Builders of semiconductor etch and deposition tools need a robot that moves 300 mm wafers between cassettes and process stations. Unprocessed and finished wafers must change places in one visit, so the product is a twin-arm wafer transfer robot. It must also count the wafers in a cassette, even with both hands loaded, and report whether each hand holds a wafer.

We are a specialist automation maker and sell to tool builders. They fit the robot on their own lift, which gives all vertical motion, inside an interlocked clean enclosure. Their blades hold the wafer in a pocket and need no air or vacuum. The tool supplies servo drivers at 200 V three-phase, 24 V, and air at 0.5 MPa through 4 mm tube. Existing cables end in two 25-way and two 15-way D-sub sockets and a size 17 circular power connector.

We have a general machine shop with sheet metal and assembly. Suppliers offer castings, mouldings, extrusions, printed parts, grinding, plating and electronics.

| Need | Target or limit |
|---|---|
| Yearly volume | 150 |
| Payload per hand, blade included | 1 kg at the seat's outer end |
| Hand stroke from folded, straight, hand not turning | at least 240 mm |
| Time for a 240 mm stroke | at most 0.7 s |
| Turn | at least 300°, at 240°/s |
| Mapping sensor stroke | at least 200 mm |
| Height between blade seats | 10 mm, the cassette pitch (SEMI E1.9) |
| Blade fixing | four M3 on 72 × 18 mm |
| Turning circle, folded, without blades | at most 550 mm |
| Height | at most 570 mm |
| Mass | at most 30 kg |
| Repeatability at the hand | ±0.2 mm |
| Air at the wafer | ISO 14644-1 class 3 |
| Mounting on the lift | four M8 on a 174 mm square |

The designer's answer:

**What the strokes and the circle demand**

Gravity hardly loads the drives, because every powered axis is vertical or horizontal and the lift belongs to the tool. Acceleration sets the torques. A 240 mm stroke at 3 m/s², half speeding up and half slowing down, takes 2 × √(0.24/3) = 0.57 s. That leaves 0.13 s for smoothing and settling.

The turning circle allows a radius of 275 mm. Everything that turns must fold inside it.

**Two folding arms side by side**

Linear slides could carry the hands, but they would put long open guides directly under the wafers. I choose folding arms with two equal links, whose joints can be closed.

Stacking both arms on one axis would put 64 mm of links between hands that must sit 10 mm apart. So the shoulders stand side by side, 54 mm each side of the turn axis.

With 70° of shoulder swing, the stroke needs links of at least 240/(2 × sin 70°) = 128 mm. The circle allows 275 − 54 − 42 = 179 mm. I take 145 mm, which gives 272 mm of stroke. The folded elbow then reaches 241 mm from the turn axis.

**One motor makes a straight line**

A motor at each elbow would add moving mass and flexing cables near the wafer. Belts do the job instead. A 44-tooth pulley stands still in the lower link and drives 22 teeth at the elbow. In the upper link, 22 teeth drive 44 at the wrist. The 1:2:1 motion keeps the hand straight and square.

An anchor rod through the hollow shoulder holds the first pulley. It is 17 mm thick, with a 13 mm neck through the reducer. It twists about 1 mrad under 2.4 N m, which moves the wrist 145 × 0.002 = 0.29 mm. That error fades as the acceleration torque dies away at standstill.

The belts are 12 mm wide, 5 mm pitch, with glass cord. The shoulder's 8.3 N m peak at a 35 mm pitch radius asks 237 N of a belt that may pull 330 N.

**Hands that pass through each other**

Both blade seats lie on the robot's centre line. One hand is low. The other stands on a C-shaped riser, and the low hand passes through its 12 mm gap. The riser's post is 154 mm from the centre line, so a 300 mm wafer passes with 4 mm to spare.

**Torque at each axis**

*Shoulders.* An arm with its payload is estimated at 4.7 kg. If all of it moved as fast as the hand, it would need 4.7 × 3 × 0.29 = 4.1 N m. A 50 W servo, a 4:3 belt and a 51:1 strain-wave stage give 0.16 × 1.33 × 51 × 0.7 = 7.6 N m. The reducer is the limit, at 3.5 N m rated and 8.3 N m peak, so the drivers cap the torque.

The outstretched arm tilts the shoulder by at most 4.7 × 9.81 × 0.36 = 17 N m. Two preloaded angular-contact bearings 37 mm apart take this as about 450 N each.

*Turn.* I take 25 kg at a 0.15 m radius, a high estimate for folded arms, which gives 0.56 kg m². Reaching 240°/s in 0.15 s needs 0.56 × 28 = 16 N m. A 100 W servo through 2:1 and 51:1 gives 0.32 × 2 × 51 × 0.7 = 22.8 N m, which I rate at 22. One crossed-roller bearing of 120 mm bore carries the turret.

An in-line motor would block the middle of the axis, where the harness must pass. The motor therefore stands 65 mm aside and drives by belt.

**Turning 330° with eight lines**

A straight harness through the base would be about 0.22 m long and twist by 165/0.22 = 750° a metre. Torsion cable takes 180° a metre. I coil 1.2 m in three turns on a ramped pan, which brings the twist to about 140° a metre. Rubber inserts clamp every line at both ends, and PTFE wrap takes the rubbing.

**Mapping without a hand**

A sensor on a hand would tie up that hand and send fibres through the arm joints. A separate fork carries a light beam across the wafer edges while the tool's lift scans the cassette. It needs only two positions, so an air cylinder suits it better than another servo. A 10 mm bore at 0.5 MPa gives 39 N, and the stroke is 226 mm. A miniature rail guides the slider.

The fork's tips pass 2 mm under the elbows. A flat cable standing on edge follows the slide in a loop of 18 mm radius. Two more beam pairs on a tall bracket detect the wafer on each hand. The swinging elbow reaches 228 mm in the bracket's direction, so the inner face of its upright stands at 241 mm.

**Keeping dust from the wafer**

Arm bearings are sealed. A lip seal closes each column, and labyrinths with 0.5 mm gaps close the elbows and wrists. The hand pilots are blind, so no wrist bearing is open to a wafer.

**Making 150 a year**

The bearing seats need machining whatever the blank, so casting tools would save little at this volume. Links, hands and the turn motor's bracket are milled from 6061-T6. Rings, drum and pulleys are turned from it, and the pulley grooves are milled. Pockets therefore have cutter-sized corners and openings on reachable sides.

Columns, shafts and the elbow and wrist posts are turned 303 stainless, for wear and stiffness. Covers and lids are laser-cut 5052-H32, with bends where they need them. The connector panels are 304. The coil pan has a helical ramp inside a wall, so it is printed in PA12 powder.

Servos, reducers, bearings, belts, cylinder, rail, sensors and connectors are bought.

**Building and servicing it**

The harness is laid in its pan first, and the finished turn drive is lowered over it. Upper ring, drum floor and drum follow, then the deck with both arm drives. Slide, sensors, arms and hands go on top. Connectors and covers come last.

Bearing sleeves are ground to the gap measured in their own housing. Each arm is timed at the rod's clamp, through a drum window, and at slots in the elbow pulley.

**Check against the brief**

- Volume: no piece needs a dedicated mould or die, but capacity for 150 a year isn't shown; machining and assembly hours must be worked out.
- Payload, 1 kg: within the shoulder's peak torque and the belt's pull; duty and droop at full reach are to be tested.
- Hand stroke: met, 272 mm.
- Stroke time: 0.57 s calculated; settling is to be tested.
- Turn: range met, 330°. At 240°/s the motor runs at 40 × 51 × 2 = 4,080 rpm, to be confirmed with the chosen servo under load.
- Mapping stroke: met, 226 mm. Counting with both hands loaded is to be tested with the tool's blades, since their length decides whether the fork reaches past a held wafer. Its sensor sleeves end 191 + 217 = 408 mm ahead of the turn axis; blade drawings must be checked against that before release. The sensing of a wafer on each hand is also to be tested.
- Seat pitch and blade holes: met, 10 mm and 72 × 18 mm.
- Turning circle: met, 494 mm, set by the sensor bracket.
- Height: met, 511 mm.
- Mass: estimated at 23 kg, within the limit; to be weighed.
- Repeatability and cleanliness: to be tested. The mapping slide's rail is open, so it is the doubtful spot for particles; if it fails, it needs a cover or extraction, which isn't in the model yet.
- Lift mounting: met, four M8 on 2 × 87 = 174 mm.
- Supplies and connectors: types and sizes match; the existing cables' pin assignment must be had from the buyer.

Some weak spots stay open. Elbows and wrists have no encoders, so a jumped belt tooth would go unseen by the controller. Either a hand position sensor is added, or the buyer confirms that the tool can check it. Hard arm moves exceed the reducer's 3.5 N m rating, so the duty cycle needs checking: if the average torque works out too high, the moves must slow or the reducer grow. The motor belts circle the hollow axes, so changing one is an overhaul: the harness is drawn, or the deck lifted and the rod clamp removed. The buyer is still to be asked about that downtime.

design.py (build123d, millimetres) builds the pieces and their assembly, and ends with product, the parts list, where each made piece names the folder of its shop programs. Its other words: bodies: what moves as one, the first standing still; joins: how the copies of a body hold; joints: a tree, each at 0 in the pose drawn; after: joints that move first; stops: copies that meet at the end of a range; couples: gears, screws, belts and cables; cables: drawn only; order: each copy with the way it comes from, and how far; show: about six seconds of the product at work; stands: false if it is held, hung or bolted down; mounted: what a wall, door or bench holds; comes_out: pulls right out; yearly: how many are made in a year; spec: the ratings, loads, sizes and flows of such a product; turn: leaves its place by turning; drives: what moves each axis; tools: tool points with their payload; unit: two parts of one bought reducer or screw. Part 1 of 4:

FILE: design.py
import math

from build123d import *


TURN = 4.5
SHOULDER = {"R1": -1.5, "R2": -4.8}
TURN_RANGE, SHOULDER_RANGE = 165, 70  # to each side

# ---- Levels above the floor
FOOT_T = 10
Z_RING, Z_SEAM, Z_RING_TOP = 183, 207, 226
Z_DRUM, Z_DECK, Z_TOP = 227, 328, 338
Z_LOWER, Z_UPPER, Z_HAND = 408, 444, 473

# ---- Base
FOOT, FOOT_BOLTS, FOOT_JACKS = 195, 87, 69
FLATS, COVER_T = 97, 1  # half of the octagon across its flats
POST_W, POST_T, POST_H = 40, 16, Z_RING - FOOT_T
POST_R, POST_SCREWS, RING_SUNK = FLATS - COVER_T - POST_T / 2, 12, 18
COVER_H, COVER_SCREW_Z = POST_H - 0.5, (46, 146)
WINDOW_W, WINDOW_Z = 55, (32, 160)
PANEL_R, PANEL_W, PANEL_T, PANEL_SCREWS = 94.8, 66, 3, (82, 24)
PANEL_H = POST_H - 1  # the panels end short of the lower ring, which rests on the posts alone
CLINCH_HOLE = 5.4  # for M4 self-clinching nuts, hardened for stainless sheet
DSUB = {25: (53, 47.04), 15: (39.2, 33.32)}  # IEC 60807 shells B and A: flange length, screw spacing
DSUB_ROWS, DSUB_FLANGE, DSUB_SHELL = ((25, 138), (25, 110.5), (15, 83), (15, 55.5)), 1, 6  # ways and height of each; thickness of the flange, height of the shell
DSUB_OUTLINES = {"insert": (8.1, 8.4), "shell": (7.1, 9.4), "rear": (5.7, 10.7), "cut-out": (4.5, 11.4)}  # IEC 60807: length under the screw spacing, height
POWER_Z, POWER_HOLES, AIR_Z, AIR_Y = 104, 28.6, 59, 11  # size 17 circular plastic connector; bulkheads for 4 mm tube
RING_D, RING_SCREW_R = 210, 100
EARTH, TURRET_EARTH, PANEL_EARTH_Z, WASHER_T, LUG_T = (-72, -4), (-55, -44), 26, 0.5, 0.8
STRAP_W, STRAP_T, STRAP_X, STRAP_Z = 79, 2, 114, (28, 178, 398)

# ---- Harness. Between its two clamps it lies coiled in a pan: 1.2 m take the turn, at 140 degrees a metre, and the coil's radius goes from 40 to 54.
TUBE_BORE, LANE_R, HARNESS_D, WRAP_T, EARTH_LANE = 17, 4.7, 15, 0.6, 4
COIL_R, COIL_TURNS, COIL_PITCH, Z_COIL, COIL_BENDS = 46, 3, 15.2, 20.5, (18.5, 25)
PAN_T, PAN_CORE, PAN_WALL, PAN_GATE, PAN_SCREW_R = 2, (64, 45), (124, 56), (68, 100), 22  # diameter and height of core and wall; the angles between which the wall is open
GRIP_W, GRIP_T, GRIP_H, GRIP_BORE, GRIP_SCREWS, Z_GRIP, GRIP_FEET = 36, 11, 12, 18, 13.5, 74, ((-9, 30), (9, 30))
INSERT_D, INSERT_LANE_R, GRIP = 19, 5.5, 0.3  # an insert's holes and a clip's slot are so much under their cables
HARNESS_Y, WRAP_ENDS = POST_R - POST_T / 2 - GRIP_T, (221, 64)

# ---- Turn drive
MAIN_BORE, MAIN_D, MAIN_W, Z_MAIN = 120, 150, 16, 205  # crossed-roller bearing RB12016
COLLAR_D, COLLAR_H = 162, 14.5  # the lower ring's collar is the main bearing's seat and the upper ring's pilot
WEB_T, STOP_R, TURN_PIN, TURN_BUFFER = 8, 54, (8, 22), (16, 8)  # diameter and length of the stop's pin and of its buffer
Z_TURN_GEAR, Z_HUB = 163, 197
TURN_MOTOR_R, TURN_MOTOR_AT, Z_TURN_MOTOR, Z_TURN_BELT, TURN_BELT_SLACK = 65, -45, 146.5, 155, 6
NUT_PLATE_T, PULL_LUG, PULL_WALL, PULL_Z = 3.5, 15, (22.5, 26), 9.5  # from the motor's axis and flange: where the tension screw pulls
# Strain-wave units: flange d and height, output d and height, input d, bore, fixing circle and count, output circle and count
TURN_GEAR = dict(d=90, h=22, out_d=70, out_h=14, shaft=30, bore=21, fix=84, fixes=12, out=62, outs=16)
ARM_GEAR = dict(d=62, h=18, out_d=44, out_h=12, shaft=18, bore=14, fix=56, fixes=6, out=37, outs=6, pilot=45)
GEAR_RATIO, INPUT_L = 51, 16  # flexspline fixed, circular spline out
SERVO, SERVO_FLANGE, SERVO_PILOT, SERVO_HOLES, SERVO_SHAFT, MOTOR_PLATE_T, BELT_TAKE_UP = 40, 5, 30, 46, 8, 4, 2

# ---- Belts: pitch, pitch line and back over the pulley's tips, width, pulley's face; a groove's depth, root and tip radii, and width at its mouth
MOTOR_BELT = dict(pitch=3, line=0.38, back=1.3, width=6, face=7, depth=1.29, root=0.88, tip=0.27, mouth=2.34)  # HTD 3M
LINK_BELT = dict(pitch=5, line=0.57, back=1.9, width=12, face=13, depth=1.97, root=1.55, tip=0.45, mouth=4.04)  # 5GT: it may pull 330 N; the shoulder's peak asks 237
MOTOR_TEETH, INPUT_TEETH, TURN_TEETH, SMALL_TEETH, LARGE_TEETH = 24, 32, 48, 22, 44

# ---- Turret
DRUM_D, DRUM_BORE, DRUM_H, FLANGE_T = 190, 176, Z_DECK - Z_DRUM, 11
FLOOR_D, FLOOR_T, FLOOR_SCREW_R, HUB_SCREW_R = 178, 6, 83, 54
DRUM_WINDOW = (-50, 50, 14, 78, 9)  # service windows behind the panels
DRUM_PANEL_ARC, DRUM_PANEL_Z, DRUM_SCREW_AT, DRUM_SCREW_Z = 85, (3, 89), (-38, 0, 38), (8.5, 84)
INDEX_Z, INDEX_H, INDEX_SCREWS, INDEX_RIB, INDEX_PIN_D, RING_INDEX_AT, RING_INDEX_T = 232, 16, 12, (104, 3), 3, -45, 2
DECK_T, DECK_BORE, CABLE_EXIT = Z_TOP - Z_DECK, 50, (53, 57)
SHOULDER_X, COLUMN_D, COLUMN_H, COLUMN_FOOT, COLUMN_SCREW_R = 54, 64, 59.5, 86, 37.5
ARM_MOTOR_R, ARM_MOTOR_AT, Z_ARM_GEAR, Z_ARM_BELT = 64.4, 235, 266, 250.5
HOUSING_D, HOUSING_H, HOUSING_SCREW_R, SWITCH_AT = 66, 44, 29, 120
Z_SHAFT, Z_SHAFT_TOP = Z_ARM_GEAR + ARM_GEAR["h"] + ARM_GEAR["out_h"], 394
SHAFT_D, SHAFT_BORE, SHAFT_BODY, SHAFT_COLLAR, SHAFT_FOOT, SHAFT_SCREW_R = 30, 17.6, 45.5, 35, 24, 12
SWITCH_GAP = 0.5  # between a shoulder's origin switch and the shaft, whose stainless steel shortens its range
SWITCH_R = SHAFT_BODY / 2 + SWITCH_GAP
Z_COLUMN_BEARINGS, COLUMN_BORE, COLUMN_BEARING_W, COLUMN_RELIEF = (340, 377), 47, 9, (63.2, 8, 9.5)  # the relief's diameter and its two edges
Z_CAP, CAP_D, CAP_PILOT, CAP_SCREW_R = 398, 79, 41, 26
COLUMN_SEAL, Z_COLUMN_SEAL = (40, 4), 392.5  # the lip seal's shaft and width
# The shoulder's stop pin runs in a track; 5 degrees past the range it meets a urethane buffer 20 long, which keeps the reducer under its momentary 17 N m
STOP_PIN_D, STOP_PIN_L, STOP_PIN_R, TRACK_W, TRACK_H, TRACK_END, BUFFER_AT = 5, 24, 27.8, 5.8, 10, 115, SHOULDER_RANGE + 10
ROD_D, ROD_NECK, ROD_FLAT, Z_ROD, ROD_L, Z_ROD_PIN = 17, 13, 4, 239, 188, 417.5  # the neck passes the reducer
Z_ROD_BEARING, ROD_BEARING_D, ROD_BEARING_W, PULLEY_HUB = 403, 35, 10, 32
CLAMP_AT, Z_CLAMP, CLAMP_H, CLAMP_BACK, CLAMP_CAP_T, CLAMP_SCREWS, CLAMP_SUNK = -15, 240, 9.5, 17, 9, 10.5, 7
BOARD, BOARD_CORNER, BOARD_T, BOARD_HOLES, BOARD_R, BOARD_AT, BOARD_LEGS = (30, 56), 4, 1.6, (11, 24), 57, 58, 10  # the drum's lip passes it by 1.9
BOARD_PLUGS = {"J1": (-9, 0), "J2": (0, -14.4), "J3": (0, 14.4), "J4": (0, 4.8), "J5": (0, -4.8), "J6": (9, 9.6), "J7": (9, 0), "J8": (9, -9.6)}

# ---- Links: x runs from the shoulder (or the wrist) to the elbow
LINK, LINK_R, LID_T = 145, 42, 2
LOWER_H, UPPER_H, LOWER_TAIL, STEP_H, STEP_R, STEP_X, BOSS_H = 31, 26, 9, 12, 34, 110, 4
LOWER_FLOOR, UPPER_FLOOR, POCKET_R = 9, 8, (38, 30)
TENSION_X, TENSION_Z, TENSION_T, TENSION_SCREWS, TENSION_TRAVEL = 70, 6, 4, ((-18, 21), (18, 21)), 6  # the travel changes the belt's path by as much
IDLER_Y, IDLER_D, IDLER_BEARING, TENSION_LUG = 9, 32, (12, 24, 6), (26, 29)
BELT_Z = 4.5  # lower edge of the teeth above a link's floor
POST_FOOT, POST_DOWEL, POST_DOWEL_DEPTH, HUB_SCREWS_R, WRIST_SCREW_R = 30, 11, 5, 21, 24
PULLEY_SCREW_R, PULLEY_SUNK, TIMING = 5, 6.5, 6  # slots let the elbow pulley turn by TIMING to each side, the hand by half of it
WRIST_TOP, WRIST_BOSS, WRIST_PLAY = 1.5, 56, 0.1  # top of the wrist pulley above Z_HAND, and its diameter and play there
# Labyrinths: the lower lids reach into a groove of the elbow hub, and a rib under the wrist spacer into a groove of the upper lid
MAZE_GAP, ELBOW_COLLAR, ELBOW_NECK, WRIST_HOLE, WRIST_RIB, LID_GROOVE = 0.5, 58, 50, 74, (77.4, 80.6), 1
ELBOW_GROOVE = [LOWER_H + z - LOWER_FLOOR - BELT_Z for z in (-MAZE_GAP, LID_T + MAZE_GAP)]
LOWER_LID_SCREWS = [(x, s * y) for x, y in ((-41, 18), (50, 38.5), (117, 37), (176, 19)) for s in (-1, 1)]
UPPER_LID_SCREWS = [(x, s * y) for x, y in ((30, 39), (105, 37), (176, 19)) for s in (-1, 1)]

# ---- Bearing pairs. Each sleeve is shorter than the shoulder between the outer rings, so that the clamped inner rings load the balls back to back.
PRELOAD = {"Column": 0.02, "Elbow": 0.08, "Wrist": 0.1}  # for bearings of mean clearance: 200, 100 and 150 N
ELBOW_BEARINGS = Z_LOWER + LOWER_FLOOR + BELT_Z - Z_UPPER, UPPER_FLOOR - 5
WRIST_BEARINGS = UPPER_FLOOR + 1, UPPER_FLOOR + 13
SLEEVES = {"Column": (SHAFT_D + 0.1, SHAFT_COLLAR, Z_COLUMN_BEARINGS[1] - Z_COLUMN_BEARINGS[0] - COLUMN_BEARING_W),  # bore, outside, and the shoulder's length
           "Elbow": (17.1, 19.8, ELBOW_BEARINGS[1] - ELBOW_BEARINGS[0] - 5), "Wrist": (25.1, 28.6, WRIST_BEARINGS[1] - WRIST_BEARINGS[0] - 7)}
SLEEVE_STOCK = 0.15  # on each face, for grinding
PAIR_GAP = 0.5  # between a shaft's end and its cap, which so clamps even the narrowest pair of rings

# ---- Hands: about the wrist axis, heights above Z_HAND
SPACER_T, SEAT_X, SEAT_HALF, SEAT_Y, SEAT_T, LIP = 4, SHOULDER_X, 43, -86, 4, 2.5
LOW_TOP, RISER_T, RISER_TOP, UPPER_T = 17, 7, 23, 8  # the two blade seats lie 10 apart, the pitch of a 300 mm cassette (SEMI E1.9)
RISER_X, RISER_Y = (-112, -100), (-53, -16)  # a 300 mm wafer on the low hand passes the post with 4 to spare
RISER_SCREWS, RISER_DOWELS = ([(sum(RISER_X) / 2, sum(RISER_Y) / 2 + y) for y in row] for row in ((-8.5, 0, 8.5), (-15, 15)))
HAND_PILOT, PILOT_DEPTH, HAND_DOWEL = 38, 2.5, [(WRIST_SCREW_R, 0)]
BLADE_HOLES = [(x, y) for x in (-36, 36) for y in (-80, -62)]

# ---- Mapping slide: along y, heights above Z_TOP
SLIDE_L, SLIDE_W, SLIDE_T = 420, 25, 8
SLIDE_SCREWS, RAIL_PITCH, RAIL_SCREWS = (-75, -20, 20, 75), 20, (-180, -100, -40, 40, 100, 180)
BLOCK_L, BLOCK_H, TUBE_D, TUBE_Z, PORTS, PORT_TILT = 45, 35, 11, 26, (20, 38), 33
BLOCK_SCREWS = [(x, y) for x in (-8.6, 8.6) for y in (8, 30)]
SEAL_CORD, SEAL_GROOVE, SEAL_W, SEALS = 1.5, 13.4, 2, (14.5, 29, 42.5)  # an O-ring on each side of each port, squeezed 20 %
TUBE_END, TUBE_NECK, NECK_W, PORT_D = SLIDE_L / 2 - 7, 9.6, 3, 2.5  # each port opens into a neck of the tube
BORE_END, CHAMBER, CUSHION = 168, (7, 174), (4.6, 192)  # diameter and end of the rooms at the inner and the outer port
SWITCH_SCREWS, SWITCH_Z, BUMPER_L, NOTCH_W, NOTCH_H = (10, 21, 36), 16, 8, 11, 8
SLIDER_Y, SLIDER_L, SLIDER_Z, SLIDER_THREAD = 104, 88, (18, 46), 6
MAGNET_D, MAGNET_L, MAGNET_FLOAT, PISTON_D, PISTON_L, SPEAR_L = 15, 30, 0.5, 10, 108, 19  # a spear shuts the outer port 12 before the end
DOG_T, DOG_Y, DOG_Z, DOG_SCREWS = 1.5, (24, 50), (20, 40), ((29, 35), (36.5, 35))  # from the slider's middle; they pass 1 from the end switches
CARRIAGES, CARRIAGE_HOLES = (-29, 29), (7.5, 5)  # size 9 miniature guide
CARRIER_Y, CARRIER_T, CARRIER_SCREWS = (-105, 116), 8, [(x, y) for x in (-7.5, 7.5) for y in (92, 108)]
SHELF_Y, SHELF_T, SHELF_SCREWS, SLIDE_AMP_Y = (118, 190), 3, ((7.5, 142), (-7.5, 124)), 149
AMP, AMP_HOLES, AMP_PORTS, AMP_RAIL, AMP_LEAD, AMP_BOOT = (62, 30, 10), (6, 22), ((-4, 7), (4, 7)), (-12, 14), -6, 3
FORK_Z, FORK_T, FORK_TIP, FORK_CLIP, FORK_SCREWS = 59, 4, (122, -165), (60, -95), [(x, y) for x in (-6.5, 6.5) for y in (-98, -86)]
TIP_H, TIP_SCREWS, LUG, CLIP_T, CLIP_EYE = 5, (-4.6, 4.6), (-60, 61), 1.2, (-12, 3.4)  # the tips pass 2 under the elbows
FLAT_CORES, FLAT_T, LOOP_Y, LEAD_PLUG = 5, 1.6, -192, (15, 102)  # the flat cable stands on edge; the tip of its loop moves by half the stroke
ANCHOR_X, ANCHOR_Y, ANCHOR_W, ANCHOR_PLUGS, ANCHOR_FEET = (22, 48), -80, 16, (12, 26), (28, 38)  # the bracket at its fixed end
BRIDGE_X, BRIDGE_Y, BRIDGE_H, BRIDGE_T, BRIDGE_WALL = 24, (47, 95), 62, 4, 7
BRIDGE_SCREWS, BRIDGE_FOOT = ((27, 53), (27, 89)), ((35, 57), (35, 85))
PLUG_TAB, PLUG_AT, PLUG_SCREW_X, PLUG_SCREW_Z = 43, (106, 13.5), 27.5, (9.5, 17.5)  # the rear end switch's plug, on the bridge
TUBE_CLIP_EYE, BRANCH_AT = (-12, 5.3), {1: (51, 131, 8), -1: (36, -130, 13)}

# ---- Sensor bracket and cable tray
BRACKET_AT, BRACKET_R, BRACKET_W, BRACKET_T, BRACKET_BEND, BRACKET_H = -40.5, 246, 45, 5, 6.5, 141
BRACKET_SCREWS, BRACKET_AMP = ((72, -15), (91, -15)), (172, -5)
EAR_X, EAR_Y, EAR_TOP, EAR_SCREWS, EAR_SCREW_Z = (156, 186), -100, 171, (161, 171), 165.5
CLIP_Z, CLIP_SCREWS, GUIDE = (54, 116), 8, (178, -134)
HOLDER_X, HOLDER_FOOT, FIBRES = (156, 175), 5, ((-93, 168), (-93, 158), (-85, 158), (-85, 148))
TRAY_T, TRAY_SCREWS, TAB_X, TAB_Y, TAB_TOP, TAB_PLUGS = 2, ((82, -48), (68, 72), (46, 84)), (99, 115), -68, 47, (22.5, 38)
COVER_LEGS, EXIT_COVER_T = 9, 1.5
UNION_D, UNION_L, UNION_AT, LEAD_OUT, TIES = 10, 32, (110, 16, 12), 6.4, (10, -8)  # the red tube's union, the leads beside it, and their ties

# ---- Screws: pitch, clearance hole, counterbore. All but the covers' and the strap's, and the fibre heads too, go in with thread-locker.
THREADS = {2: (0.4, 2.4, 4.3), 3: (0.5, 3.4, 6.2), 4: (0.7, 4.5, 7.5), 5: (0.8, 5.5, 9.5), 6: (1.0, 6.6, 11), 8: (1.25, 9, 15)}
PLAY, WIDE_PLAY = 0.04, 0.2  # taken off each pilot's diameter, and off the drum's two
TIGHT, DRIVEN, SLIP = 0.01, 0.02, 0.02  # taken off each seat of a ball bearing's outer ring and each hole that grips a dowel; added to each that slips over one
FITTING_T, FITTING_SHEET = 1, 1.5  # fitting rings set the reducers' height; they are ground down from thicker sheet
CLAMP_GAP = 0.2  # under a cap, so that its screws clamp a bearing's ring
SWITCH_PITCH = 0.5  # of the origin switches' M5 barrels
LEAD = 0.4  # lead-in chamfer
SEAL_SLOPE = math.tan(math.radians(20))  # of each lead-in that a seal passes
CUT = Mode.SUBTRACT
ON_FLOOR, HANGING = (Align.CENTER, Align.CENTER, Align.MIN), (Align.CENTER, Align.CENTER, Align.MAX)
CENTRE, UP, DOWN = [(0, 0)], (0, 0, 1), (0, 0, -1)


# ======================================================================== places

def polar(r, angle):
    return r * math.cos(math.radians(angle)), r * math.sin(math.radians(angle))


def circle_of(r, count, first=0):
    return [polar(r, first + k * 360 / count) for k in range(count)]


def turned_by(angle, points, shift=(0, 0)):
    c, s = polar(1, angle)
    return [(shift[0] + x * c - y * s, shift[1] + x * s + y * c) for x, y in points]


def corners_of(x, y):
    return [(-x, -y), (x, -y), (x, y), (-x, y)]


def above(points, z):
    """Places on a face that looks up; a place's z axis points out of the work."""
    return [Pos(x, y, z) for x, y in points]


def below(points, z):
    return [Pos(x, y, z) * Rot(180, 0, 0) for x, y in points]


def beside(angle, r, points):
    """Places (along, height) on an upright face that lies r from the axis and looks toward angle."""
    return [Rot(0, 0, angle) * Pos(r, y, z) * Rot(90, 0, 0) * Rot(0, 90, 0) for y, z in points]


def both_shoulders(points):
    return turned_by(0, points, (SHOULDER_X, 0)) + turned_by(180, points, (-SHOULDER_X, 0))


def inner_rings(kind, low, high):
    """The heights of a pair's inner rings, drawn together on their sleeve."""
    return low + PRELOAD[kind] / 2, high - PRELOAD[kind] / 2


def tube_lane(k, r=LANE_R):
    """Seven lines of the harness lie round an eighth."""
    return (0, 0) if k is None else polar(r, 37.5 + k * 360 / 7)


def coil_line():
    """The harness's middle as (place, heading): down the turn axis, out over the pan's core, down the coil, and through the gate up to the rear post."""
    (bend, tail_bend), top, low = COIL_BENDS, Z_COIL + COIL_TURNS * COIL_PITCH, FOOT_T + PAN_T + HARNESS_D / 2
    hub, down, up = COIL_R - bend, Vector(DOWN), Vector(UP)
    lean, reach = math.degrees(math.asin(bend / hub)), math.sqrt(hub ** 2 - bend ** 2)
    out, tail = Vector(polar(1, COIL_AT - lean)), Vector(polar(1, COIL_AT + 90))

    def arc(centre, r, spoke, heading, angles):
        return [(centre + (spoke * c + heading * s) * r, heading * c - spoke * s) for c, s in (polar(1, a) for a in angles)]

    line = [(Vector(0, 0, WRAP_ENDS[0]), down), *arc(out * reach + up * (top + reach), reach, -out, down, (0, 45, 90))]
    line += arc(Vector(*polar(hub, COIL_AT), top), bend, out.cross(up), out, (45, 90))
    line += [(Vector(*polar(COIL_R, COIL_AT + a), top - COIL_PITCH * a / 360), Vector(*polar(2 * math.pi * COIL_R, COIL_AT + a + 90), -COIL_PITCH).normalized())
             for a in range(0, 360 * COIL_TURNS + 1, 45)]
    return line + arc(Vector(0, HARNESS_Y, low + tail_bend) - tail * tail_bend, tail_bend, down, tail, (0, 45, 90)) + [(Vector(0, HARNESS_Y, WRAP_ENDS[1]), up)]


def coil_lane(k):
    """One line of the harness along the coil; it keeps its place in the bundle."""
    aside, before, lane = Vector(tube_lane(k)), Vector(DOWN), []
    for place, heading in coil_line():
        aside, before = aside - (before + heading) * aside.dot(heading) / (1 + before.dot(heading)), heading
        lane.append((place + aside, heading))
    return lane


COIL_AT = math.degrees(math.asin(COIL_R / HARNESS_Y))  # where the coil begins and ends
POST_POINTS = [p for a in (0, 90, 180, 270) for p in turned_by(a, [(POST_R, -POST_SCREWS), (POST_R, POST_SCREWS)])]
PANEL_FEET = [(PANEL_SCREWS[0], s * PANEL_SCREWS[1]) for s in (-1, 1)]
PANEL_POINTS = turned_by(45, PANEL_FEET) + turned_by(135, PANEL_FEET)
RING_POINTS = circle_of(RING_SCREW_R, 8, 22.5)
RING_INDEX_POINTS = [(RING_SCREW_R, -8), (RING_SCREW_R, 8)]
PAN_POINTS, GRIP_POINTS = circle_of(PAN_SCREW_R, 3, 90), [(s * GRIP_SCREWS, GRIP_H / 2) for s in (-1, 1)]
BRACKET_LEGS = [(13, -27), (13, 27)]
SERVO_POINTS = circle_of(SERVO_HOLES / 2, 2, 45)
TUBE_POINTS = circle_of(14.5, 2)
BOARD_POINTS = turned_by(BOARD_AT, corners_of(*BOARD_HOLES), polar(BOARD_R, BOARD_AT))
COLUMN_POINTS = circle_of(COLUMN_SCREW_R, 6, 30)
WRIST_POINTS = circle_of(WRIST_SCREW_R, 4, 45)
GEAR_POINTS = circle_of(ARM_GEAR["fix"] / 2, ARM_GEAR["fixes"], CLAMP_AT)
CLAMP_LEGS, CLAMP_DOWELS = circle_of(ARM_GEAR["fix"] / 2, 2), [(-26.5, 5), (26.5, 5)]
CLAMP_PINCH = [(-CLAMP_SCREWS, CLAMP_H / 2), (CLAMP_SCREWS, CLAMP_H / 2)]
TENSION_POINTS = turned_by(0, TENSION_SCREWS, (TENSION_X, 0))
ELBOW = [(LINK, 0)]
SPACER_BOSS = WRIST_HOLE - 2 * MAZE_GAP, Z_UPPER + UPPER_FLOOR + BELT_Z + LINK_BELT["face"] + CLAMP_GAP - Z_HAND  # diameter and lower face
Z_RIB = Z_UPPER + UPPER_H + LID_T - LID_GROOVE + MAZE_GAP - Z_HAND
END_POINTS = [(x, s * (SLIDE_L / 2 - y)) for s in (-1, 1) for x, y in BLOCK_SCREWS]
SLIDER_POINTS = [(s * CARRIAGE_HOLES[0], c - s * math.copysign(CARRIAGE_HOLES[1], c)) for c in CARRIAGES for s in (-1, 1)]
DOG_POINTS = [(s * y, z) for s in (1, -1) for y, z in DOG_SCREWS]
HUB_POINTS, HOUSING_POINTS, FLANGE_POINTS = circle_of(TURN_GEAR["out"] / 2, TURN_GEAR["outs"]), circle_of(HOUSING_SCREW_R, 6), circle_of(SHAFT_SCREW_R, 8)
BRIDGE_FEET = [*BRIDGE_FOOT, *[(-x, y) for x, y in BRIDGE_FOOT]]
BRIDGE_POINTS = [(s * x, y) for s in (-1, 1) for x, y in BRIDGE_SCREWS]
TIP_POINTS = [(s * FORK_TIP[0] + x, FORK_TIP[1]) for s in (-1, 1) for x in TIP_SCREWS]
AMP_POINTS = turned_by(BRACKET_AT, [(BRACKET_AMP[0] - x, BRACKET_AMP[1]) for x in AMP_HOLES])
Z_FLAT, ANCHOR_POINTS = LUG[1] + CLIP_EYE[0], [(x, ANCHOR_Y) for x in ANCHOR_FEET]
ANCHOR_CLIP = beside(0, ANCHOR_X[1], [(ANCHOR_Y, Z_FLAT + CLIP_EYE[0])])[0] * Rot(0, 0, 180)
CLIP_POINTS = [(s * CLIP_SCREWS, z) for z in CLIP_Z for s in (-1, 1)]
DRUM_SCREWS = [(side + a, z) for side in (-90, 90) for a in DRUM_SCREW_AT for z in DRUM_SCREW_Z]


# ======================================================================== sketches

def outline(*corners):
    """A polygon; a corner's third number is its radius."""
    with BuildSketch() as sketch:
        with BuildLine():
            radii = [c[2] if len(c) > 2 else 0 for c in corners]
            if any(radii):
                FilletPolyline(*[c[:2] for c in corners], radius=radii, close=True)
            else:
                Polyline(*corners, close=True)
        make_face()
    face = sketch.face()
    return face if face.normal_at().Z > 0 else -face


def rounded(x0, x1, y0, y1, r):
    return outline((x0, y0, r), (x1, y0, r), (x1, y1, r), (x0, y1, r))


def arc_slot(r, start, end, width):
    with BuildSketch() as sketch:
        SlotArc(Edge.make_circle(r, start_angle=start, end_angle=end), width)
    face = sketch.face()
    return face if face.normal_at().Z > 0 else -face


def wrapped(*wheels):
    """The outline of a band laid anticlockwise round wheels (x, y, r); it passes inside one with a negative r."""
    spans = []
    for (x0, y0, r0), (x1, y1, r1) in zip(wheels, wheels[1:] + wheels[:1]):
        way = math.atan2(y1 - y0, x1 - x0) + math.asin((r0 - r1) / math.hypot(x1 - x0, y1 - y0))
        out = Vector(math.sin(way), -math.cos(way))
        spans.append((Vector(x0, y0) + out * r0, Vector(x1, y1) + out * r1))
    with BuildSketch() as sketch:
        with BuildLine():
            for (start, end), (onward, _) in zip(spans, spans[1:] + spans[:1]):
                Line(start, end)
                if (onward - end).length > 1e-6:
                    TangentArc(end, onward, tangent=end - start)
        make_face()
    face = sketch.face()
    return face if face.normal_at().Z > 0 else -face


def bent(t, r, *points):
    """The edge of a strip t thick whose middle follows points, with bends of inner radius r."""
    points = [Vector(p) for p in points]
    ways = [(b - a).normalized() for a, b in zip(points, points[1:])]
    sides = {1: [], -1: []}
    for point, a, b in zip(points, ways[:1] + ways, ways + ways[-1:]):
        left, turn = Vector(-a.Y - b.Y, a.X + b.X) / (1 + a.dot(b)), a.cross(b).Z
        for s, side in sides.items():
            corner = point + left * s * t / 2
            side.append((corner.X, corner.Y, 0 if abs(turn) < 1e-9 else r if s * turn > 0 else r + t))
    return outline(*sides[-1], *sides[1][::-1])


# ======================================================================== features, used inside BuildPart

def slab(sketch, z0, z1, mode=Mode.ADD, plane=Plane.XY):
    extrude(plane.offset(z0) * sketch, z1 - z0, dir=plane.z_dir, mode=mode)


def block(x0, x1, y0, y1, z0, z1, mode=Mode.ADD):
    with Locations((x0, y0, z0)):
        Box(x1 - x0, y1 - y0, z1 - z0, align=Align.MIN, mode=mode)


def stud(places, d, height):
    with Locations(*places):
        Cylinder(d / 2, height, align=ON_FLOOR)


def disc(d, z0, z1, at=CENTRE):
    stud(above(at, z0), d, z1 - z0)


def turned(*corners):
    """A body of revolution from its section (diameter, z); a corner's third number is its chamfer."""
    points, section = [Vector(c[0] / 2, c[1]) for c in corners], []
    for k, (point, corner) in enumerate(zip(points, corners)):
        neighbours = points[k - 1], points[(k + 1) % len(points)]
        section += [point + (n - point).normalized() * corner[2] for n in neighbours] if len(corner) > 2 else [point]
    revolve(Plane.XZ * outline(*[(p.X, p.Y) for p in section]), Axis.Z)


def drill(places, d, depth):
    with Locations(*places):
        Cylinder(d / 2, depth, align=HANGING, mode=CUT)


def seat(places, d, depth):
    """A milled seat with its lead-in."""
    drill(places, d, depth)
    with Locations(*places):
        Cone(d / 2 - 0.1, d / 2 + 0.3, 0.4, align=HANGING, mode=CUT)


def clear(places, m, depth):
    drill(places, THREADS[m][1], depth)


def tap(places, m, depth):
    """A blind thread; its core hole goes three pitches deeper."""
    drill(places, m, depth)
    drill(places, math.ceil((m - THREADS[m][0]) * 10 - 1e-6) / 10, depth + 3 * THREADS[m][0])


def tap_through(places, m, depth):
    drill(places, m, depth)


def counterbore(places, m, sunk, depth):
    clear(places, m, depth)
    drill(places, THREADS[m][2], sunk)


def countersink(places, m, depth):
    """For ISO 10642 heads."""
    clear(places, m, depth)
    with Locations(*places):
        Cone(m / 2, 1.12 * m, 0.62 * m, align=HANGING, mode=CUT)


def slots(points, width, travel, z0, z1, angle=0):
    with BuildSketch(Plane.XY.offset(z0)) as sketch:
        with Locations(*points):
            SlotCenterToCenter(travel, width, rotation=angle)
    extrude(sketch.sketch, z1 - z0, mode=CUT)


def tip_d(belt, teeth):
    return round(teeth * belt["pitch"] / math.pi - 2 * belt["line"], 2)


def groove(belt, teeth):
    """A pulley's groove on the x axis: a round root, flared flanks and rounded tips."""
    r, root, tip = tip_d(belt, teeth) / 2, belt["root"], belt["tip"]
    side = belt["mouth"] / 2
    crest = math.sqrt((r - tip + 0.01) ** 2 - side ** 2)
    x, y = polar(r + 0.03, 175 / teeth)
    return wrapped((x, y, 0), (crest, side, -tip), (r - belt["depth"] + root, 0, root), (crest, -side, -tip), (x, -y, 0), (r + 1, 0, 0))


def grooves(belt, teeth, z0, first=0):
    shape = groove(belt, teeth)
    with BuildSketch(Plane.XY.offset(z0)) as sketch:
        with PolarLocations(0, teeth, first):
            add(shape)
    extrude(sketch.sketch, belt["face"], mode=CUT)


def large_phase():
    """The angle of a large link pulley's first groove at which the belt's straight side is whole pitches long, with the hand square to its travel."""
    large, small = (teeth * LINK_BELT["pitch"] / (2 * math.pi) for teeth in (LARGE_TEETH, SMALL_TEETH))
    leaves = math.acos((large - small) / LINK)
    return math.degrees(math.remainder(LINK * math.sin(leaves) - (large - small) * leaves, LINK_BELT["pitch"]) / large)


def d_shape(ways, kind):
    """A D-sub's trapezoid, with sides at 10 degrees."""
    less, height = DSUB_OUTLINES[kind]
    r = height / 2 - 2
    wide = (DSUB[ways][1] - less) / 2 - r
    narrow = wide - 4 * math.tan(math.radians(10))
    return wrapped((-narrow, -2, r), (narrow, -2, r), (wide, 2, r), (-wide, 2, r))


# ======================================================================== base

def make_foot_plate():
    with BuildPart() as part:
        slab(rounded(-FOOT / 2, FOOT / 2, -FOOT / 2, FOOT / 2, 2), 0, FOOT_T)
        clear(above(corners_of(FOOT_BOLTS, FOOT_BOLTS), FOOT_T), 8, FOOT_T)  # M8 bolts of the host's lift
        tap_through(above(corners_of(FOOT_BOLTS, FOOT_JACKS), FOOT_T), 8, FOOT_T)  # levelling screws
        counterbore(below(POST_POINTS, 0), 5, 5.5, FOOT_T)
        counterbore(below(PANEL_POINTS, 0), 4, 4.5, FOOT_T)
        tap_through(above([EARTH, *PAN_POINTS], FOOT_T), 4, FOOT_T)
    return part.part


def make_post():
    """One of four pillars behind the octagon's main faces"""
    with BuildPart() as part:
        block(-POST_T / 2, POST_T / 2, -POST_W / 2, POST_W / 2, 0, POST_H)
        ends = [(0, -POST_SCREWS), (0, POST_SCREWS)]
        tap(above(ends, POST_H) + below(ends, 0), 5, 13)
        tap_through(beside(0, POST_T / 2, [(0, z - FOOT_T) for z in COVER_SCREW_Z]), 4, POST_T)
        tap(beside(180, POST_T / 2, turned_by(0, GRIP_POINTS, (0, Z_GRIP - FOOT_T))), 4, 10)  # the rear one takes the harness clamp
    return part.part


def cover(diagonal, reach):
    """A sheet over the face toward +x, with wings on the diagonals whose middle lies at diagonal; they end at x = reach."""
    middle, across = FLATS - COVER_T / 2, diagonal * math.sqrt(2)
    slab(bent(COVER_T, 1, (reach, reach - across), (middle, middle - across), (middle, across - middle), (reach, across - reach)), 0, COVER_H)
    clear(beside(0, FLATS, [(0, z - FOOT_T) for z in COVER_SCREW_Z]), 4, COVER_T)


def make_front_cover():
    with BuildPart() as part:
        cover(FLATS - 1.5 * COVER_T - 0.05, 41)
    return part.part


def make_rear_cover():
    with BuildPart() as part:
        cover(FLATS - 1.5 * COVER_T - 0.05, 41)
        for angle in (-45, 45):
            window = rounded(-WINDOW_W / 2, WINDOW_W / 2, WINDOW_Z[0] - FOOT_T, WINDOW_Z[1] - FOOT_T, 2)
            slab(window, -5, 5, CUT, Plane(beside(angle, FLATS, CENTRE)[0]))
    return part.part


def make_side_cover():
    """Its short wings lap over the front and rear covers."""
    with BuildPart() as part:
        cover(FLATS - COVER_T / 2, 89.5)
    return part.part


def panel():
    middle, low, high = PANEL_R - PANEL_T / 2, PANEL_T / 2, PANEL_H - PANEL_T / 2
    slab(bent(PANEL_T, PANEL_T, (75, low), (middle, low), (middle, high), (75, high)), -PANEL_W / 2, PANEL_W / 2, plane=Plane.XZ)
    drill(below(PANEL_FEET, 0), CLINCH_HOLE, PANEL_T)
    clear(above(PANEL_FEET, PANEL_H), 4, PANEL_T)  # the ends of two screws in the lower ring guide this flange


def make_signal_panel():
    with BuildPart() as part:
        panel()
        for ways, z in DSUB_ROWS:
            face, half = Plane(beside(0, PANEL_R, [(0, z - FOOT_T)])[0]), DSUB[ways][1] / 2
            slab(d_shape(ways, "cut-out"), -PANEL_T, 0, CUT, face)
            slab(wrapped((-half, 0, 1.6), (half, 0, 1.6)), -PANEL_T, 0, CUT, face)  # notches for the screw locks' studs
    return part.part


def make_power_panel():
    with BuildPart() as part:
        panel()
        drill(beside(0, PANEL_R, [(0, POWER_Z - FOOT_T)]), 27.5, PANEL_T)
        tap_through(beside(0, PANEL_R, turned_by(0, corners_of(POWER_HOLES / 2, POWER_HOLES / 2), (0, POWER_Z - FOOT_T))), 3, PANEL_T)
        drill(beside(0, PANEL_R, [(s * AIR_Y, AIR_Z - FOOT_T) for s in (-1, 1)]), 12.5, PANEL_T)
        drill(beside(0, PANEL_R, [(0, PANEL_EARTH_Z - FOOT_T)]), 4, PANEL_T)  # self-clinching earth stud
    return part.part


def make_lower_ring():
    """Top of the frame: it seats the main bearing. The turn reducer has room in its recess, and is screwed tight where the hub has centred it."""
    h, seat_z, gear = Z_SEAM - Z_RING, Z_MAIN - Z_RING, TURN_GEAR
    recess, collar = gear["d"] + 1, seat_z + COLLAR_H
    with BuildPart() as part:
        turned((recess, 0, LEAD), (RING_D, 0, 0.5), (RING_D, h, 0.5), (COLLAR_D - PLAY, h), (COLLAR_D - PLAY, collar, LEAD), (MAIN_D, collar, LEAD), (MAIN_D, seat_z),
               (140, seat_z, LEAD), (140, WEB_T), (gear["out_d"] + 2, WEB_T, LEAD), (gear["out_d"] + 2, 2), (recess, 2))
        counterbore(above(POST_POINTS, h), 5, RING_SUNK, h)
        drill(above(PANEL_POINTS, h), THREADS[4][2], RING_SUNK)
        tap_through(above(PANEL_POINTS, h), 4, h)
        tap(above(RING_POINTS, h), 4, 12)
        tap_through(above(circle_of(gear["fix"] / 2, gear["fixes"]), WEB_T), 3, WEB_T - 2)
        tap_through(above([(0, STOP_R)], WEB_T), 8, WEB_T)  # stop bolt
        tap_through(above([(0, -STOP_R)], WEB_T), 5, WEB_T)  # origin switch, fine thread
        tap(below(turned_by(TURN_MOTOR_AT, BRACKET_LEGS, polar(TURN_MOTOR_R, TURN_MOTOR_AT)), 0), 4, 10)
    return part.part


def make_upper_ring():
    """Clamps the main bearing's outer ring; its lip and the drum's floor make a labyrinth."""
    h, deep = Z_RING_TOP - Z_SEAM, Z_MAIN + MAIN_W - Z_SEAM
    with BuildPart() as part:
        turned((COLLAR_D, CLAMP_GAP, LEAD), (RING_D, CLAMP_GAP, 0.5), (RING_D, h, 0.5), (140, h, LEAD), (140, deep), (COLLAR_D, deep))
        counterbore(above(RING_POINTS, h), 4, 4.5, h)
        tap(above(turned_by(RING_INDEX_AT, RING_INDEX_POINTS), h), 3, 7)
    return part.part


def make_ring_index():
    """The fixed half of the origin gauge; the drum index passes 0.5 over its reamed boss."""
    inner, outer, h = RING_SCREW_R - 3.5, RING_SCREW_R + 3.5, INDEX_Z - 0.5 - Z_RING_TOP
    with BuildPart() as part:
        slab(rounded(inner, outer, -12, 12, 1), 0, RING_INDEX_T)
        block(inner, outer, -4, 4, 0, h)
        clear(above(RING_INDEX_POINTS, RING_INDEX_T), 3, RING_INDEX_T)
        drill(above([(RING_SCREW_R, 0)], h), INDEX_PIN_D, h)
    return part.part


def make_motor_bracket():
    """Hangs the turn motor under the lower ring; slots let the belt climb the pulleys' flanges and be tensioned"""
    h, travel = Z_RING - Z_TURN_MOTOR, TURN_BELT_SLACK + BELT_TAKE_UP
    middle = (BELT_TAKE_UP - travel / 2, 0)
    with BuildPart() as part:
        slab(rounded(-28, PULL_WALL[1], -32, 32, 3), 0, MOTOR_PLATE_T)
        block(*PULL_WALL, -6, 6, MOTOR_PLATE_T, PULL_Z + 4)
        clear(beside(0, PULL_WALL[1], [(0, PULL_Z)]), 3, PULL_WALL[1] - PULL_WALL[0])
        for s in (-1, 1):
            slab(rounded(-4, 22, s * 27 - 5, s * 27 + 5, 3), MOTOR_PLATE_T, h)
        clear(above(BRACKET_LEGS, h), 4, h)
        slots([middle], SERVO_PILOT + 0.2, travel, 0, MOTOR_PLATE_T)
        slots(turned_by(0, SERVO_POINTS, middle), 4.5, travel, 0, MOTOR_PLATE_T)
    return part.part


def make_nut_plate():
    """Slides on the motor bracket with the turn motor. The tension screw draws its lug outward; the motor's two screws, from below, then clamp it"""
    half, top = SERVO / 2, MOTOR_PLATE_T + NUT_PLATE_T
    with BuildPart() as part:
        slab(rounded(-half, half, -half, half, 3), MOTOR_PLATE_T, top)
        block(PULL_LUG, half, -5, 5, top, PULL_Z + 3.5)
        drill(above(CENTRE, top), 28, NUT_PLATE_T)  # the motor's pulley passes
        tap_through(above(SERVO_POINTS, top), 4, NUT_PLATE_T)
        tap_through(beside(0, half, [(0, PULL_Z)]), 3, half - PULL_LUG)
    return part.part


def drive_pulley(teeth, bore, hub):
    """Teeth from z = 0, then a flange, then the hub with two set screws"""
    d, face = tip_d(MOTOR_BELT, teeth), MOTOR_BELT["face"]
    turned((bore, 0, LEAD), (d, 0), (d, face), (d + 4, face), (d + 4, 8.5), (hub, 8.5), (hub, 15, LEAD), (bore, 15, LEAD))
    grooves(MOTOR_BELT, teeth, 0)
    tap_through(set_screw_places(hub / 2), 3, hub / 2)


def set_screw_places(r):
    return [place for angle in (0, 90) for place in beside(angle, r, [(0, 11.8)])]


def make_motor_pulley():
    with BuildPart() as part:
        drive_pulley(MOTOR_TEETH, SERVO_SHAFT, 18)
    return part.part


def make_turn_pulley():
    with BuildPart() as part:
        drive_pulley(TURN_TEETH, TURN_GEAR["shaft"], 42)
    return part.part


def make_input_pulley():
    with BuildPart() as part:
        drive_pulley(INPUT_TEETH, ARM_GEAR["shaft"], 28)
    return part.part


def make_harness_clamp():
    """Half of a clamp round a rubber insert: a pair holds the harness on the rear post, and one is the floor clamp's cap"""
    with BuildPart() as part:
        block(-GRIP_W / 2, GRIP_W / 2, -GRIP_T, 0, 0, GRIP_H)
        drill(above(CENTRE, GRIP_H), GRIP_BORE, GRIP_H)
        clear(beside(-90, GRIP_T, GRIP_POINTS), 4, GRIP_T)
    return part.part


def make_coil_pan():
    """Carries the harness's coil on a ramp; core and wall bound it at the two ends of the turn, and its tail leaves by the gate"""
    (core, core_h), (wall, wall_h), rise = PAN_CORE, PAN_WALL, Z_COIL - HARNESS_D / 2 - FOOT_T
    ramp = COIL_AT + 360 - PAN_GATE[1] - 10
    with BuildPart() as part:
        with BuildLine():
            path = Helix(COIL_PITCH, COIL_PITCH * ramp / 360, COIL_R, lefthand=True).rotate(Axis.Z, COIL_AT)
        with BuildSketch(Plane.XZ.rotated((0, 0, COIL_AT))) as section:
            add(outline((core / 2 - 1, rise - COIL_PITCH), (wall / 2 + 1, rise - COIL_PITCH), (wall / 2 + 1, rise), (core / 2 - 1, rise)))
        sweep(section.sketch, path, is_frenet=True)
        split(bisect_by=Plane.XY.offset(PAN_T / 2))
        turned((0, 0), (wall + 2 * PAN_T, 0), (wall + 2 * PAN_T, wall_h, 0.5), (wall, wall_h, 0.5), (wall, PAN_T), (core, PAN_T), (core, core_h, 0.5),
               (core - 2 * PAN_T, core_h, 0.5), (core - 2 * PAN_T, PAN_T), (0, PAN_T))
        slab(outline(*[polar(r, a) for r, gate in ((COIL_R, PAN_GATE[::-1]), (wall, PAN_GATE)) for a in gate]), PAN_T, wall_h, CUT)
        clear(above(PAN_POINTS, PAN_T), 4, PAN_T)
    return part.part


def make_transit_strap():
    """Shipping lock: cable ties, which are left off, lash the turret to it; it is unscrewed before the robot works."""
    low, jog, top = STRAP_Z
    inner = FLATS + STRAP_T / 2
    with BuildPart() as part:
        slab(bent(STRAP_T, 2, (inner, low), (inner, jog), (STRAP_X, jog), (STRAP_X, top)), -STRAP_W / 2, STRAP_W / 2, plane=Plane.XZ)
        clear(beside(0, FLATS + STRAP_T, [(0, z) for z in COVER_SCREW_Z]), 4, STRAP_T)
        drill(beside(0, STRAP_X + STRAP_T / 2, [(y, top - z) for y in (-25, 25) for z in (10, 39)]), 7.5, STRAP_T)
    return part.part


# ======================================================================== turret

def make_turn_hub():
    """Joins the reducer's output to the main bearing's inner ring"""
    under, shoulder, h, gear = 2 + FITTING_T, Z_MAIN - Z_HUB, Z_MAIN + MAIN_W + 2 - CLAMP_GAP - Z_HUB, TURN_GEAR
    with BuildPart() as part:
        turned((gear["out_d"], 0, LEAD), (78, 0, LEAD), (78, under), (130, under, LEAD), (130, shoulder, LEAD), (MAIN_BORE, shoulder), (MAIN_BORE, h, LEAD), (94, h, LEAD),
               (94, shoulder), (20, shoulder, LEAD), (20, under), (gear["out_d"], under))
        clear(above(HUB_POINTS, shoulder), 3, shoulder)
        tap_through(above(TUBE_POINTS, shoulder), 3, shoulder)
        tap(above(circle_of(HUB_SCREW_R, 6), h), 4, 12)
        drill(below([(0, -STOP_R)], under), TURN_PIN[0] - DRIVEN, 15)  # stop pin
    return part.part


def fitting_ring(bore, d, holes):
    """Ground to the measured gap, so that a reducer's own bearing and the axis's bearings don't strain each other along the axis"""
    disc(d, 0, FITTING_T)
    drill(above(CENTRE, FITTING_T), bore, FITTING_T)
    clear(above(holes, FITTING_T), 3, FITTING_T)

def make_hub_fitting_ring():
    with BuildPart() as part:
        fitting_ring(52, TURN_GEAR["out_d"] - 0.3, HUB_POINTS)
    return part.part


def make_housing_fitting_ring():
    with BuildPart() as part:
        fitting_ring(DECK_BORE + 0.3, HOUSING_D, HOUSING_POINTS)
    return part.part


def make_cable_tube():
    """Keeps the harness off the reducer's fast hollow shaft"""
    with BuildPart() as part:
        turned((TUBE_BORE, -63, LEAD), (20 - PLAY, -63, LEAD), (20 - PLAY, 0), (38, 0), (38, 3, LEAD), (TUBE_BORE, 3, 1))
        clear(above(TUBE_POINTS, 3), 3, 3)
    return part.part


def make_drum_floor():
    """Its boss clamps the main bearing's inner ring"""
    boss = Z_MAIN + MAIN_W - Z_DRUM
    with BuildPart() as part:
        turned((MAIN_BORE + PLAY, boss, LEAD), (130, boss, LEAD), (130, 0), (FLOOR_D - WIDE_PLAY, 0, LEAD), (FLOOR_D - WIDE_PLAY, FLOOR_T, LEAD), (50, FLOOR_T, 1),
               (50, boss + 2, 1), (MAIN_BORE + PLAY, boss + 2))
        counterbore(above(circle_of(HUB_SCREW_R, 6), FLOOR_T), 4, 4.5, 12)
        tap_through(above(circle_of(FLOOR_SCREW_R, 8, 22.5) + [TURRET_EARTH], FLOOR_T), 4, FLOOR_T)
        tap_through(above(GRIP_FEET, FLOOR_T), 4, FLOOR_T - boss - 2)
        tap_through(above([p for p in BOARD_POINTS if math.hypot(*p) > 65], FLOOR_T), 3, FLOOR_T)
        tap(above([p for p in BOARD_POINTS if math.hypot(*p) < 65], FLOOR_T), 3, 6)
    return part.part


def make_floor_clamp():
    """Reaches over the drum floor's opening and holds the harness on the turn axis"""
    half, back = GRIP_W / 2, GRIP_FEET[0][1] + 6
    with BuildPart() as part:
        slab(outline((-half, 0), (half, 0), (half, back, 4), (-half, back, 4)), 0, GRIP_H)
        drill(above(CENTRE, GRIP_H), GRIP_BORE, GRIP_H)
        tap(beside(-90, 0, GRIP_POINTS), 4, 11)
        counterbore(above(GRIP_FEET, GRIP_H), 4, 4.5, GRIP_H)
    return part.part


def make_drum():
    lip, under = 2 * FLOOR_T, DRUM_H - FLANGE_T
    with BuildPart() as part:
        turned((FLOOR_D, 0, LEAD), (DRUM_D, 0, LEAD), (DRUM_D, under), (RING_D, under, 0.5), (RING_D, DRUM_H, LEAD), (DRUM_BORE, DRUM_H, LEAD), (DRUM_BORE, lip),
               (156, lip, LEAD), (156, FLOOR_T), (FLOOR_D, FLOOR_T))
        slab(rounded(*DRUM_WINDOW), -DRUM_D / 2, DRUM_D / 2, CUT, Plane.XZ)
        clear(above(circle_of(FLOOR_SCREW_R, 8, 22.5), lip), 4, FLOOR_T)
        tap_through(above(RING_POINTS, DRUM_H), 4, FLANGE_T)
        for angle, z in DRUM_SCREWS:
            (tap if z < lip else tap_through)(beside(angle, DRUM_D / 2, [(0, z)]), 3, 7 if z < lip else 8)
        tap_through(beside(0, DRUM_D / 2, [(s * INDEX_SCREWS, INDEX_Z + INDEX_H / 2 + 2 - Z_DRUM) for s in (-1, 1)]), 3, 9)
    return part.part


def make_drum_panel():
    with BuildPart() as part:
        with BuildSketch(Plane.XZ.rotated((0, 0, -DRUM_PANEL_ARC / 2))):
            with Locations((DRUM_D / 2, DRUM_PANEL_Z[0])):
                Rectangle(COVER_T, DRUM_PANEL_Z[1] - DRUM_PANEL_Z[0], align=Align.MIN)
        revolve(axis=Axis.Z, revolution_arc=DRUM_PANEL_ARC)
        for angle in DRUM_SCREW_AT:
            clear(beside(angle, DRUM_D / 2 + COVER_T, [(0, z) for z in DRUM_SCREW_Z]), 3, 2 * COVER_T)
    return part.part


def make_drum_index():
    """The turning half of the origin gauge: a pin through its reamed rib drops into the ring index, and the rib's screw locks it."""
    (front, y), z = INDEX_RIB, INDEX_H / 2 + 2
    with BuildPart() as part:
        slab(outline((90, -16.5), (101, -16.5), (101, y - 3.5, 2.1), (front, y - 3.5, 0.3), (front, y + 3.5, 0.3), (101, y + 3.5, 2.1), (101, 16.5), (90, 16.5)), 0, INDEX_H)
        drill(above(CENTRE, INDEX_H), DRUM_D, INDEX_H)
        counterbore(beside(0, 101, [(s * INDEX_SCREWS, z) for s in (-1, 1)]), 3, 3, 12)
        drill(above([(RING_SCREW_R, y)], INDEX_H), INDEX_PIN_D, INDEX_H)
        tap(beside(0, front, [(y, z)]), 3, 5)
    return part.part


def make_deck():
    with BuildPart() as part:
        turned((0, -2), (DRUM_BORE - WIDE_PLAY, -2, LEAD), (DRUM_BORE - WIDE_PLAY, 0), (RING_D, 0, LEAD), (RING_D, DECK_T, 0.5), (0, DECK_T))
        through = DECK_T + 2
        seat(above(both_shoulders(CENTRE), DECK_T), DECK_BORE, through)
        seat(above([CABLE_EXIT], DECK_T), TUBE_BORE, through)
        counterbore(above(RING_POINTS, DECK_T), 4, 4.5, DECK_T)
        counterbore(above(both_shoulders(HOUSING_POINTS), DECK_T), 3, 3.5, through)
        tap(above(both_shoulders(COLUMN_POINTS) + [(0, y) for y in SLIDE_SCREWS] + BRIDGE_FEET + turned_by(BRACKET_AT, BRACKET_SCREWS), DECK_T), 4, 6.6)
        tap_through(above(TRAY_SCREWS, DECK_T), 3, DECK_T)
        tap(above(ANCHOR_POINTS, DECK_T), 3, 7)
    return part.part


def make_reducer_housing():
    """Hangs an arm's reducer under the deck; its pilot alone places the shoulder's axis"""
    gear, top = ARM_GEAR, HOUSING_H - FITTING_T
    with BuildPart() as part:
        turned((gear["d"], 0, LEAD), (HOUSING_D, 0, LEAD), (HOUSING_D, top, LEAD), (DECK_BORE - PLAY, top), (DECK_BORE - PLAY, HOUSING_H + 3, LEAD),
               (47, HOUSING_H + 3, LEAD), (47, 2), (gear["d"], 2))
        tap(above(HOUSING_POINTS, top), 3, 8)
        tap(below(GEAR_POINTS, 2), 3, 9.5)
        tap_through(beside(SWITCH_AT, HOUSING_D / 2, [(0, 17)]), 5, 12)  # origin switch, fine thread
    return part.part


def make_motor_plate():
    """Carries an arm's motor beside its reducer; slots let the belt be tensioned"""
    with BuildPart() as part:
        slab(wrapped((0, 0, HOUSING_D / 2), (ARM_MOTOR_R + 15, -15, 8.5), (ARM_MOTOR_R + 15, 15, 8.5)), 0, MOTOR_PLATE_T)
        drill(above(CENTRE, MOTOR_PLATE_T), ARM_GEAR["pilot"] + WIDE_PLAY, MOTOR_PLATE_T)
        clear(above(turned_by(-ARM_MOTOR_AT, GEAR_POINTS), MOTOR_PLATE_T), 3, MOTOR_PLATE_T)
        drill(above(turned_by(CLAMP_AT - ARM_MOTOR_AT, CLAMP_DOWELS), MOTOR_PLATE_T), 3 + SLIP, MOTOR_PLATE_T)
        slots([(ARM_MOTOR_R, 0)], SERVO_PILOT + 0.4, BELT_TAKE_UP, 0, MOTOR_PLATE_T)
        slots([(ARM_MOTOR_R + x, -y) for x, y in SERVO_POINTS], 4.5, BELT_TAKE_UP, 0, MOTOR_PLATE_T)
    return part.part


def make_rod_clamp():
    """Bridges the input pulley and beds the anchor rod; it is dowelled to the motor plate, which the reducer centres"""
    h, half = Z_ARM_GEAR - MOTOR_PLATE_T - Z_CLAMP, 32.5
    right = [(17, 0, 3.1), (17, -8, 1), (half, -8, 4), (half, 8, 4), (22.5, 8, 3.1), (15, CLAMP_BACK, 2)]
    with BuildPart() as part:
        slab(outline(*right, *[(-x, y, r) for x, y, r in right[::-1]]), 0, CLAMP_H)
        for s in (-1, 1):
            slab(outline((s * 23.5, -8), (s * half, -8, 4), (s * half, 8, 4), (s * 23.5, 8)), CLAMP_H, h)
        drill(above(CENTRE, CLAMP_H), ROD_NECK, CLAMP_H)
        counterbore(below(CLAMP_LEGS, 0), 3, CLAMP_SUNK, h)
        drill(above(CLAMP_DOWELS, h), 3 - DRIVEN, 7)
        tap_through(beside(90, CLAMP_BACK, CLAMP_PINCH), 4, CLAMP_BACK)
    return part.part


def make_clamp_cap():
    """Presses on the anchor rod's flat. Its two screws, reached through the drum's window, rock it by up to 3 degrees to time the arm"""
    with BuildPart() as part:
        block(-15, 15, -ROD_FLAT - CLAMP_CAP_T, -ROD_FLAT, 0, CLAMP_H)
        clear(beside(-90, ROD_FLAT + CLAMP_CAP_T, CLAMP_PINCH), 4, CLAMP_CAP_T)
    return part.part


def make_column():
    """It has no pilot in the deck: its bearings centre it on the shaft, and then it is screwed tight."""
    low, high = Z_COLUMN_BEARINGS[0] + COLUMN_BEARING_W - Z_TOP, Z_COLUMN_BEARINGS[1] - Z_TOP
    bore, (relief, z0, z1) = COLUMN_BORE - TIGHT, COLUMN_RELIEF
    with BuildPart() as part:
        turned((bore, 0, LEAD), (COLUMN_FOOT, 0, LEAD), (COLUMN_FOOT, 7, 0.5), (COLUMN_D, 7), (COLUMN_D, z0), (relief, z0), (relief, z1), (COLUMN_D, z1),
               (COLUMN_D, COLUMN_H, LEAD), (bore + 2 * SEAL_SLOPE, COLUMN_H), (bore, COLUMN_H - 1), (bore, high), (42, high), (42, low), (bore, low))
        block(-50, -40.5, -20, 20, 0, 7, CUT)  # room for the slide
        counterbore(above(COLUMN_POINTS, 7), 4, 4.5, 7)
        slab(arc_slot(STOP_PIN_R, -TRACK_END, TRACK_END, TRACK_W), COLUMN_H - TRACK_H, COLUMN_H, CUT)  # the stop pin's track
    return part.part


def sleeve(kind, stock=0):
    """Lies between a pair's inner rings. It is ground to the gap that these leave in their own housing, pressed together with the preload"""
    (bore, d, shoulder), edge = SLEEVES[kind], 0.2 + stock
    top = shoulder - PRELOAD[kind] + stock
    with BuildPart() as part:
        turned((bore, -stock, edge), (d, -stock, edge), (d, top, edge), (bore, top, edge))
    return part.part


def make_column_sleeve():
    return sleeve("Column")


def make_elbow_sleeve():
    return sleeve("Elbow")


def make_wrist_sleeve():
    return sleeve("Wrist")


def make_shoulder_shaft():
    """Hollow; a flat on its foot is the origin switch's flag"""
    gear, shoulder, top = ARM_GEAR, Z_COLUMN_BEARINGS[0] + PRELOAD["Column"] / 2 - Z_SHAFT, Z_SHAFT_TOP - PAIR_GAP - Z_SHAFT
    with BuildPart() as part:
        turned((SHAFT_BORE, -2, LEAD), (24 - PLAY, -2, LEAD), (24 - PLAY, 0), (SHAFT_BODY, 0, LEAD), (SHAFT_BODY, shoulder - 1, LEAD), (SHAFT_COLLAR, shoulder - 1),
               (SHAFT_COLLAR, shoulder), (SHAFT_D, shoulder), (SHAFT_D, top, LEAD), (SHAFT_BORE, top, LEAD))
        slab(outline(*turned_by(SWITCH_AT, [(20.5, -12), (25, -12), (25, 12), (20.5, 12)])), 0, 6, CUT)
        counterbore(above(circle_of(gear["out"] / 2, gear["outs"], 30), shoulder), 3, shoulder - SHAFT_FOOT, shoulder)
        tap(above(FLANGE_POINTS, top), 3, 6.5)
    return part.part


def make_shoulder_flange():
    """Clamps the column bearings' inner rings, and carries the lower link and the anchor rod's bearing; the column's seal runs on its hub."""
    hub, pilot, rod = Z_COLUMN_BEARINGS[1] + COLUMN_BEARING_W - PRELOAD["Column"] / 2 - Z_CAP, Z_SHAFT_TOP - Z_CAP, Z_ROD_BEARING - Z_CAP
    top, bore, land = rod + ROD_BEARING_W, ROD_BEARING_D - TIGHT, COLUMN_SEAL[0]
    with BuildPart() as part:
        turned((SHAFT_D + PLAY, hub, LEAD), (SHAFT_COLLAR, hub), (SHAFT_COLLAR, hub + 1), (land - 6 * SEAL_SLOPE, hub + 1), (land, hub + 4), (land, 0), (CAP_D, 0, 0.5),
               (CAP_D, 6, LEAD), (CAP_PILOT - PLAY, 6), (CAP_PILOT - PLAY, top, LEAD), (bore, top, LEAD), (bore, rod), (30.6, rod), (30.6, 1), (SHAFT_BORE, 1),
               (SHAFT_BORE, pilot), (SHAFT_D + PLAY, pilot))
        clear(above(FLANGE_POINTS, 1), 3, 5)
        tap_through(above(circle_of(CAP_SCREW_R, 6, 30), 6), 4, 6)
        drill(above([(STOP_PIN_R, 0)], 6), STOP_PIN_D - DRIVEN, 6)
    return part.part


def make_anchor_rod():
    """Holds the shoulder pulley still, through the hollow shaft and reducer; it twists 1 mrad under 2.4 N m"""
    neck = Z_SHAFT - 2 - Z_ROD
    with BuildPart() as part:
        turned((0, 0), (ROD_NECK, 0, 0.8), (ROD_NECK, neck), (ROD_D, neck, 0.8), (ROD_D, ROD_L, 0.8), (0, ROD_L))
        slab(outline(*turned_by(CLAMP_AT, [(-8, -8), (8, -8), (8, -ROD_FLAT), (-8, -ROD_FLAT)])), 0, 12, CUT)
        drill(beside(0, ROD_D / 2, [(0, Z_ROD_PIN - Z_ROD)]), 4 - DRIVEN, ROD_D)
    return part.part
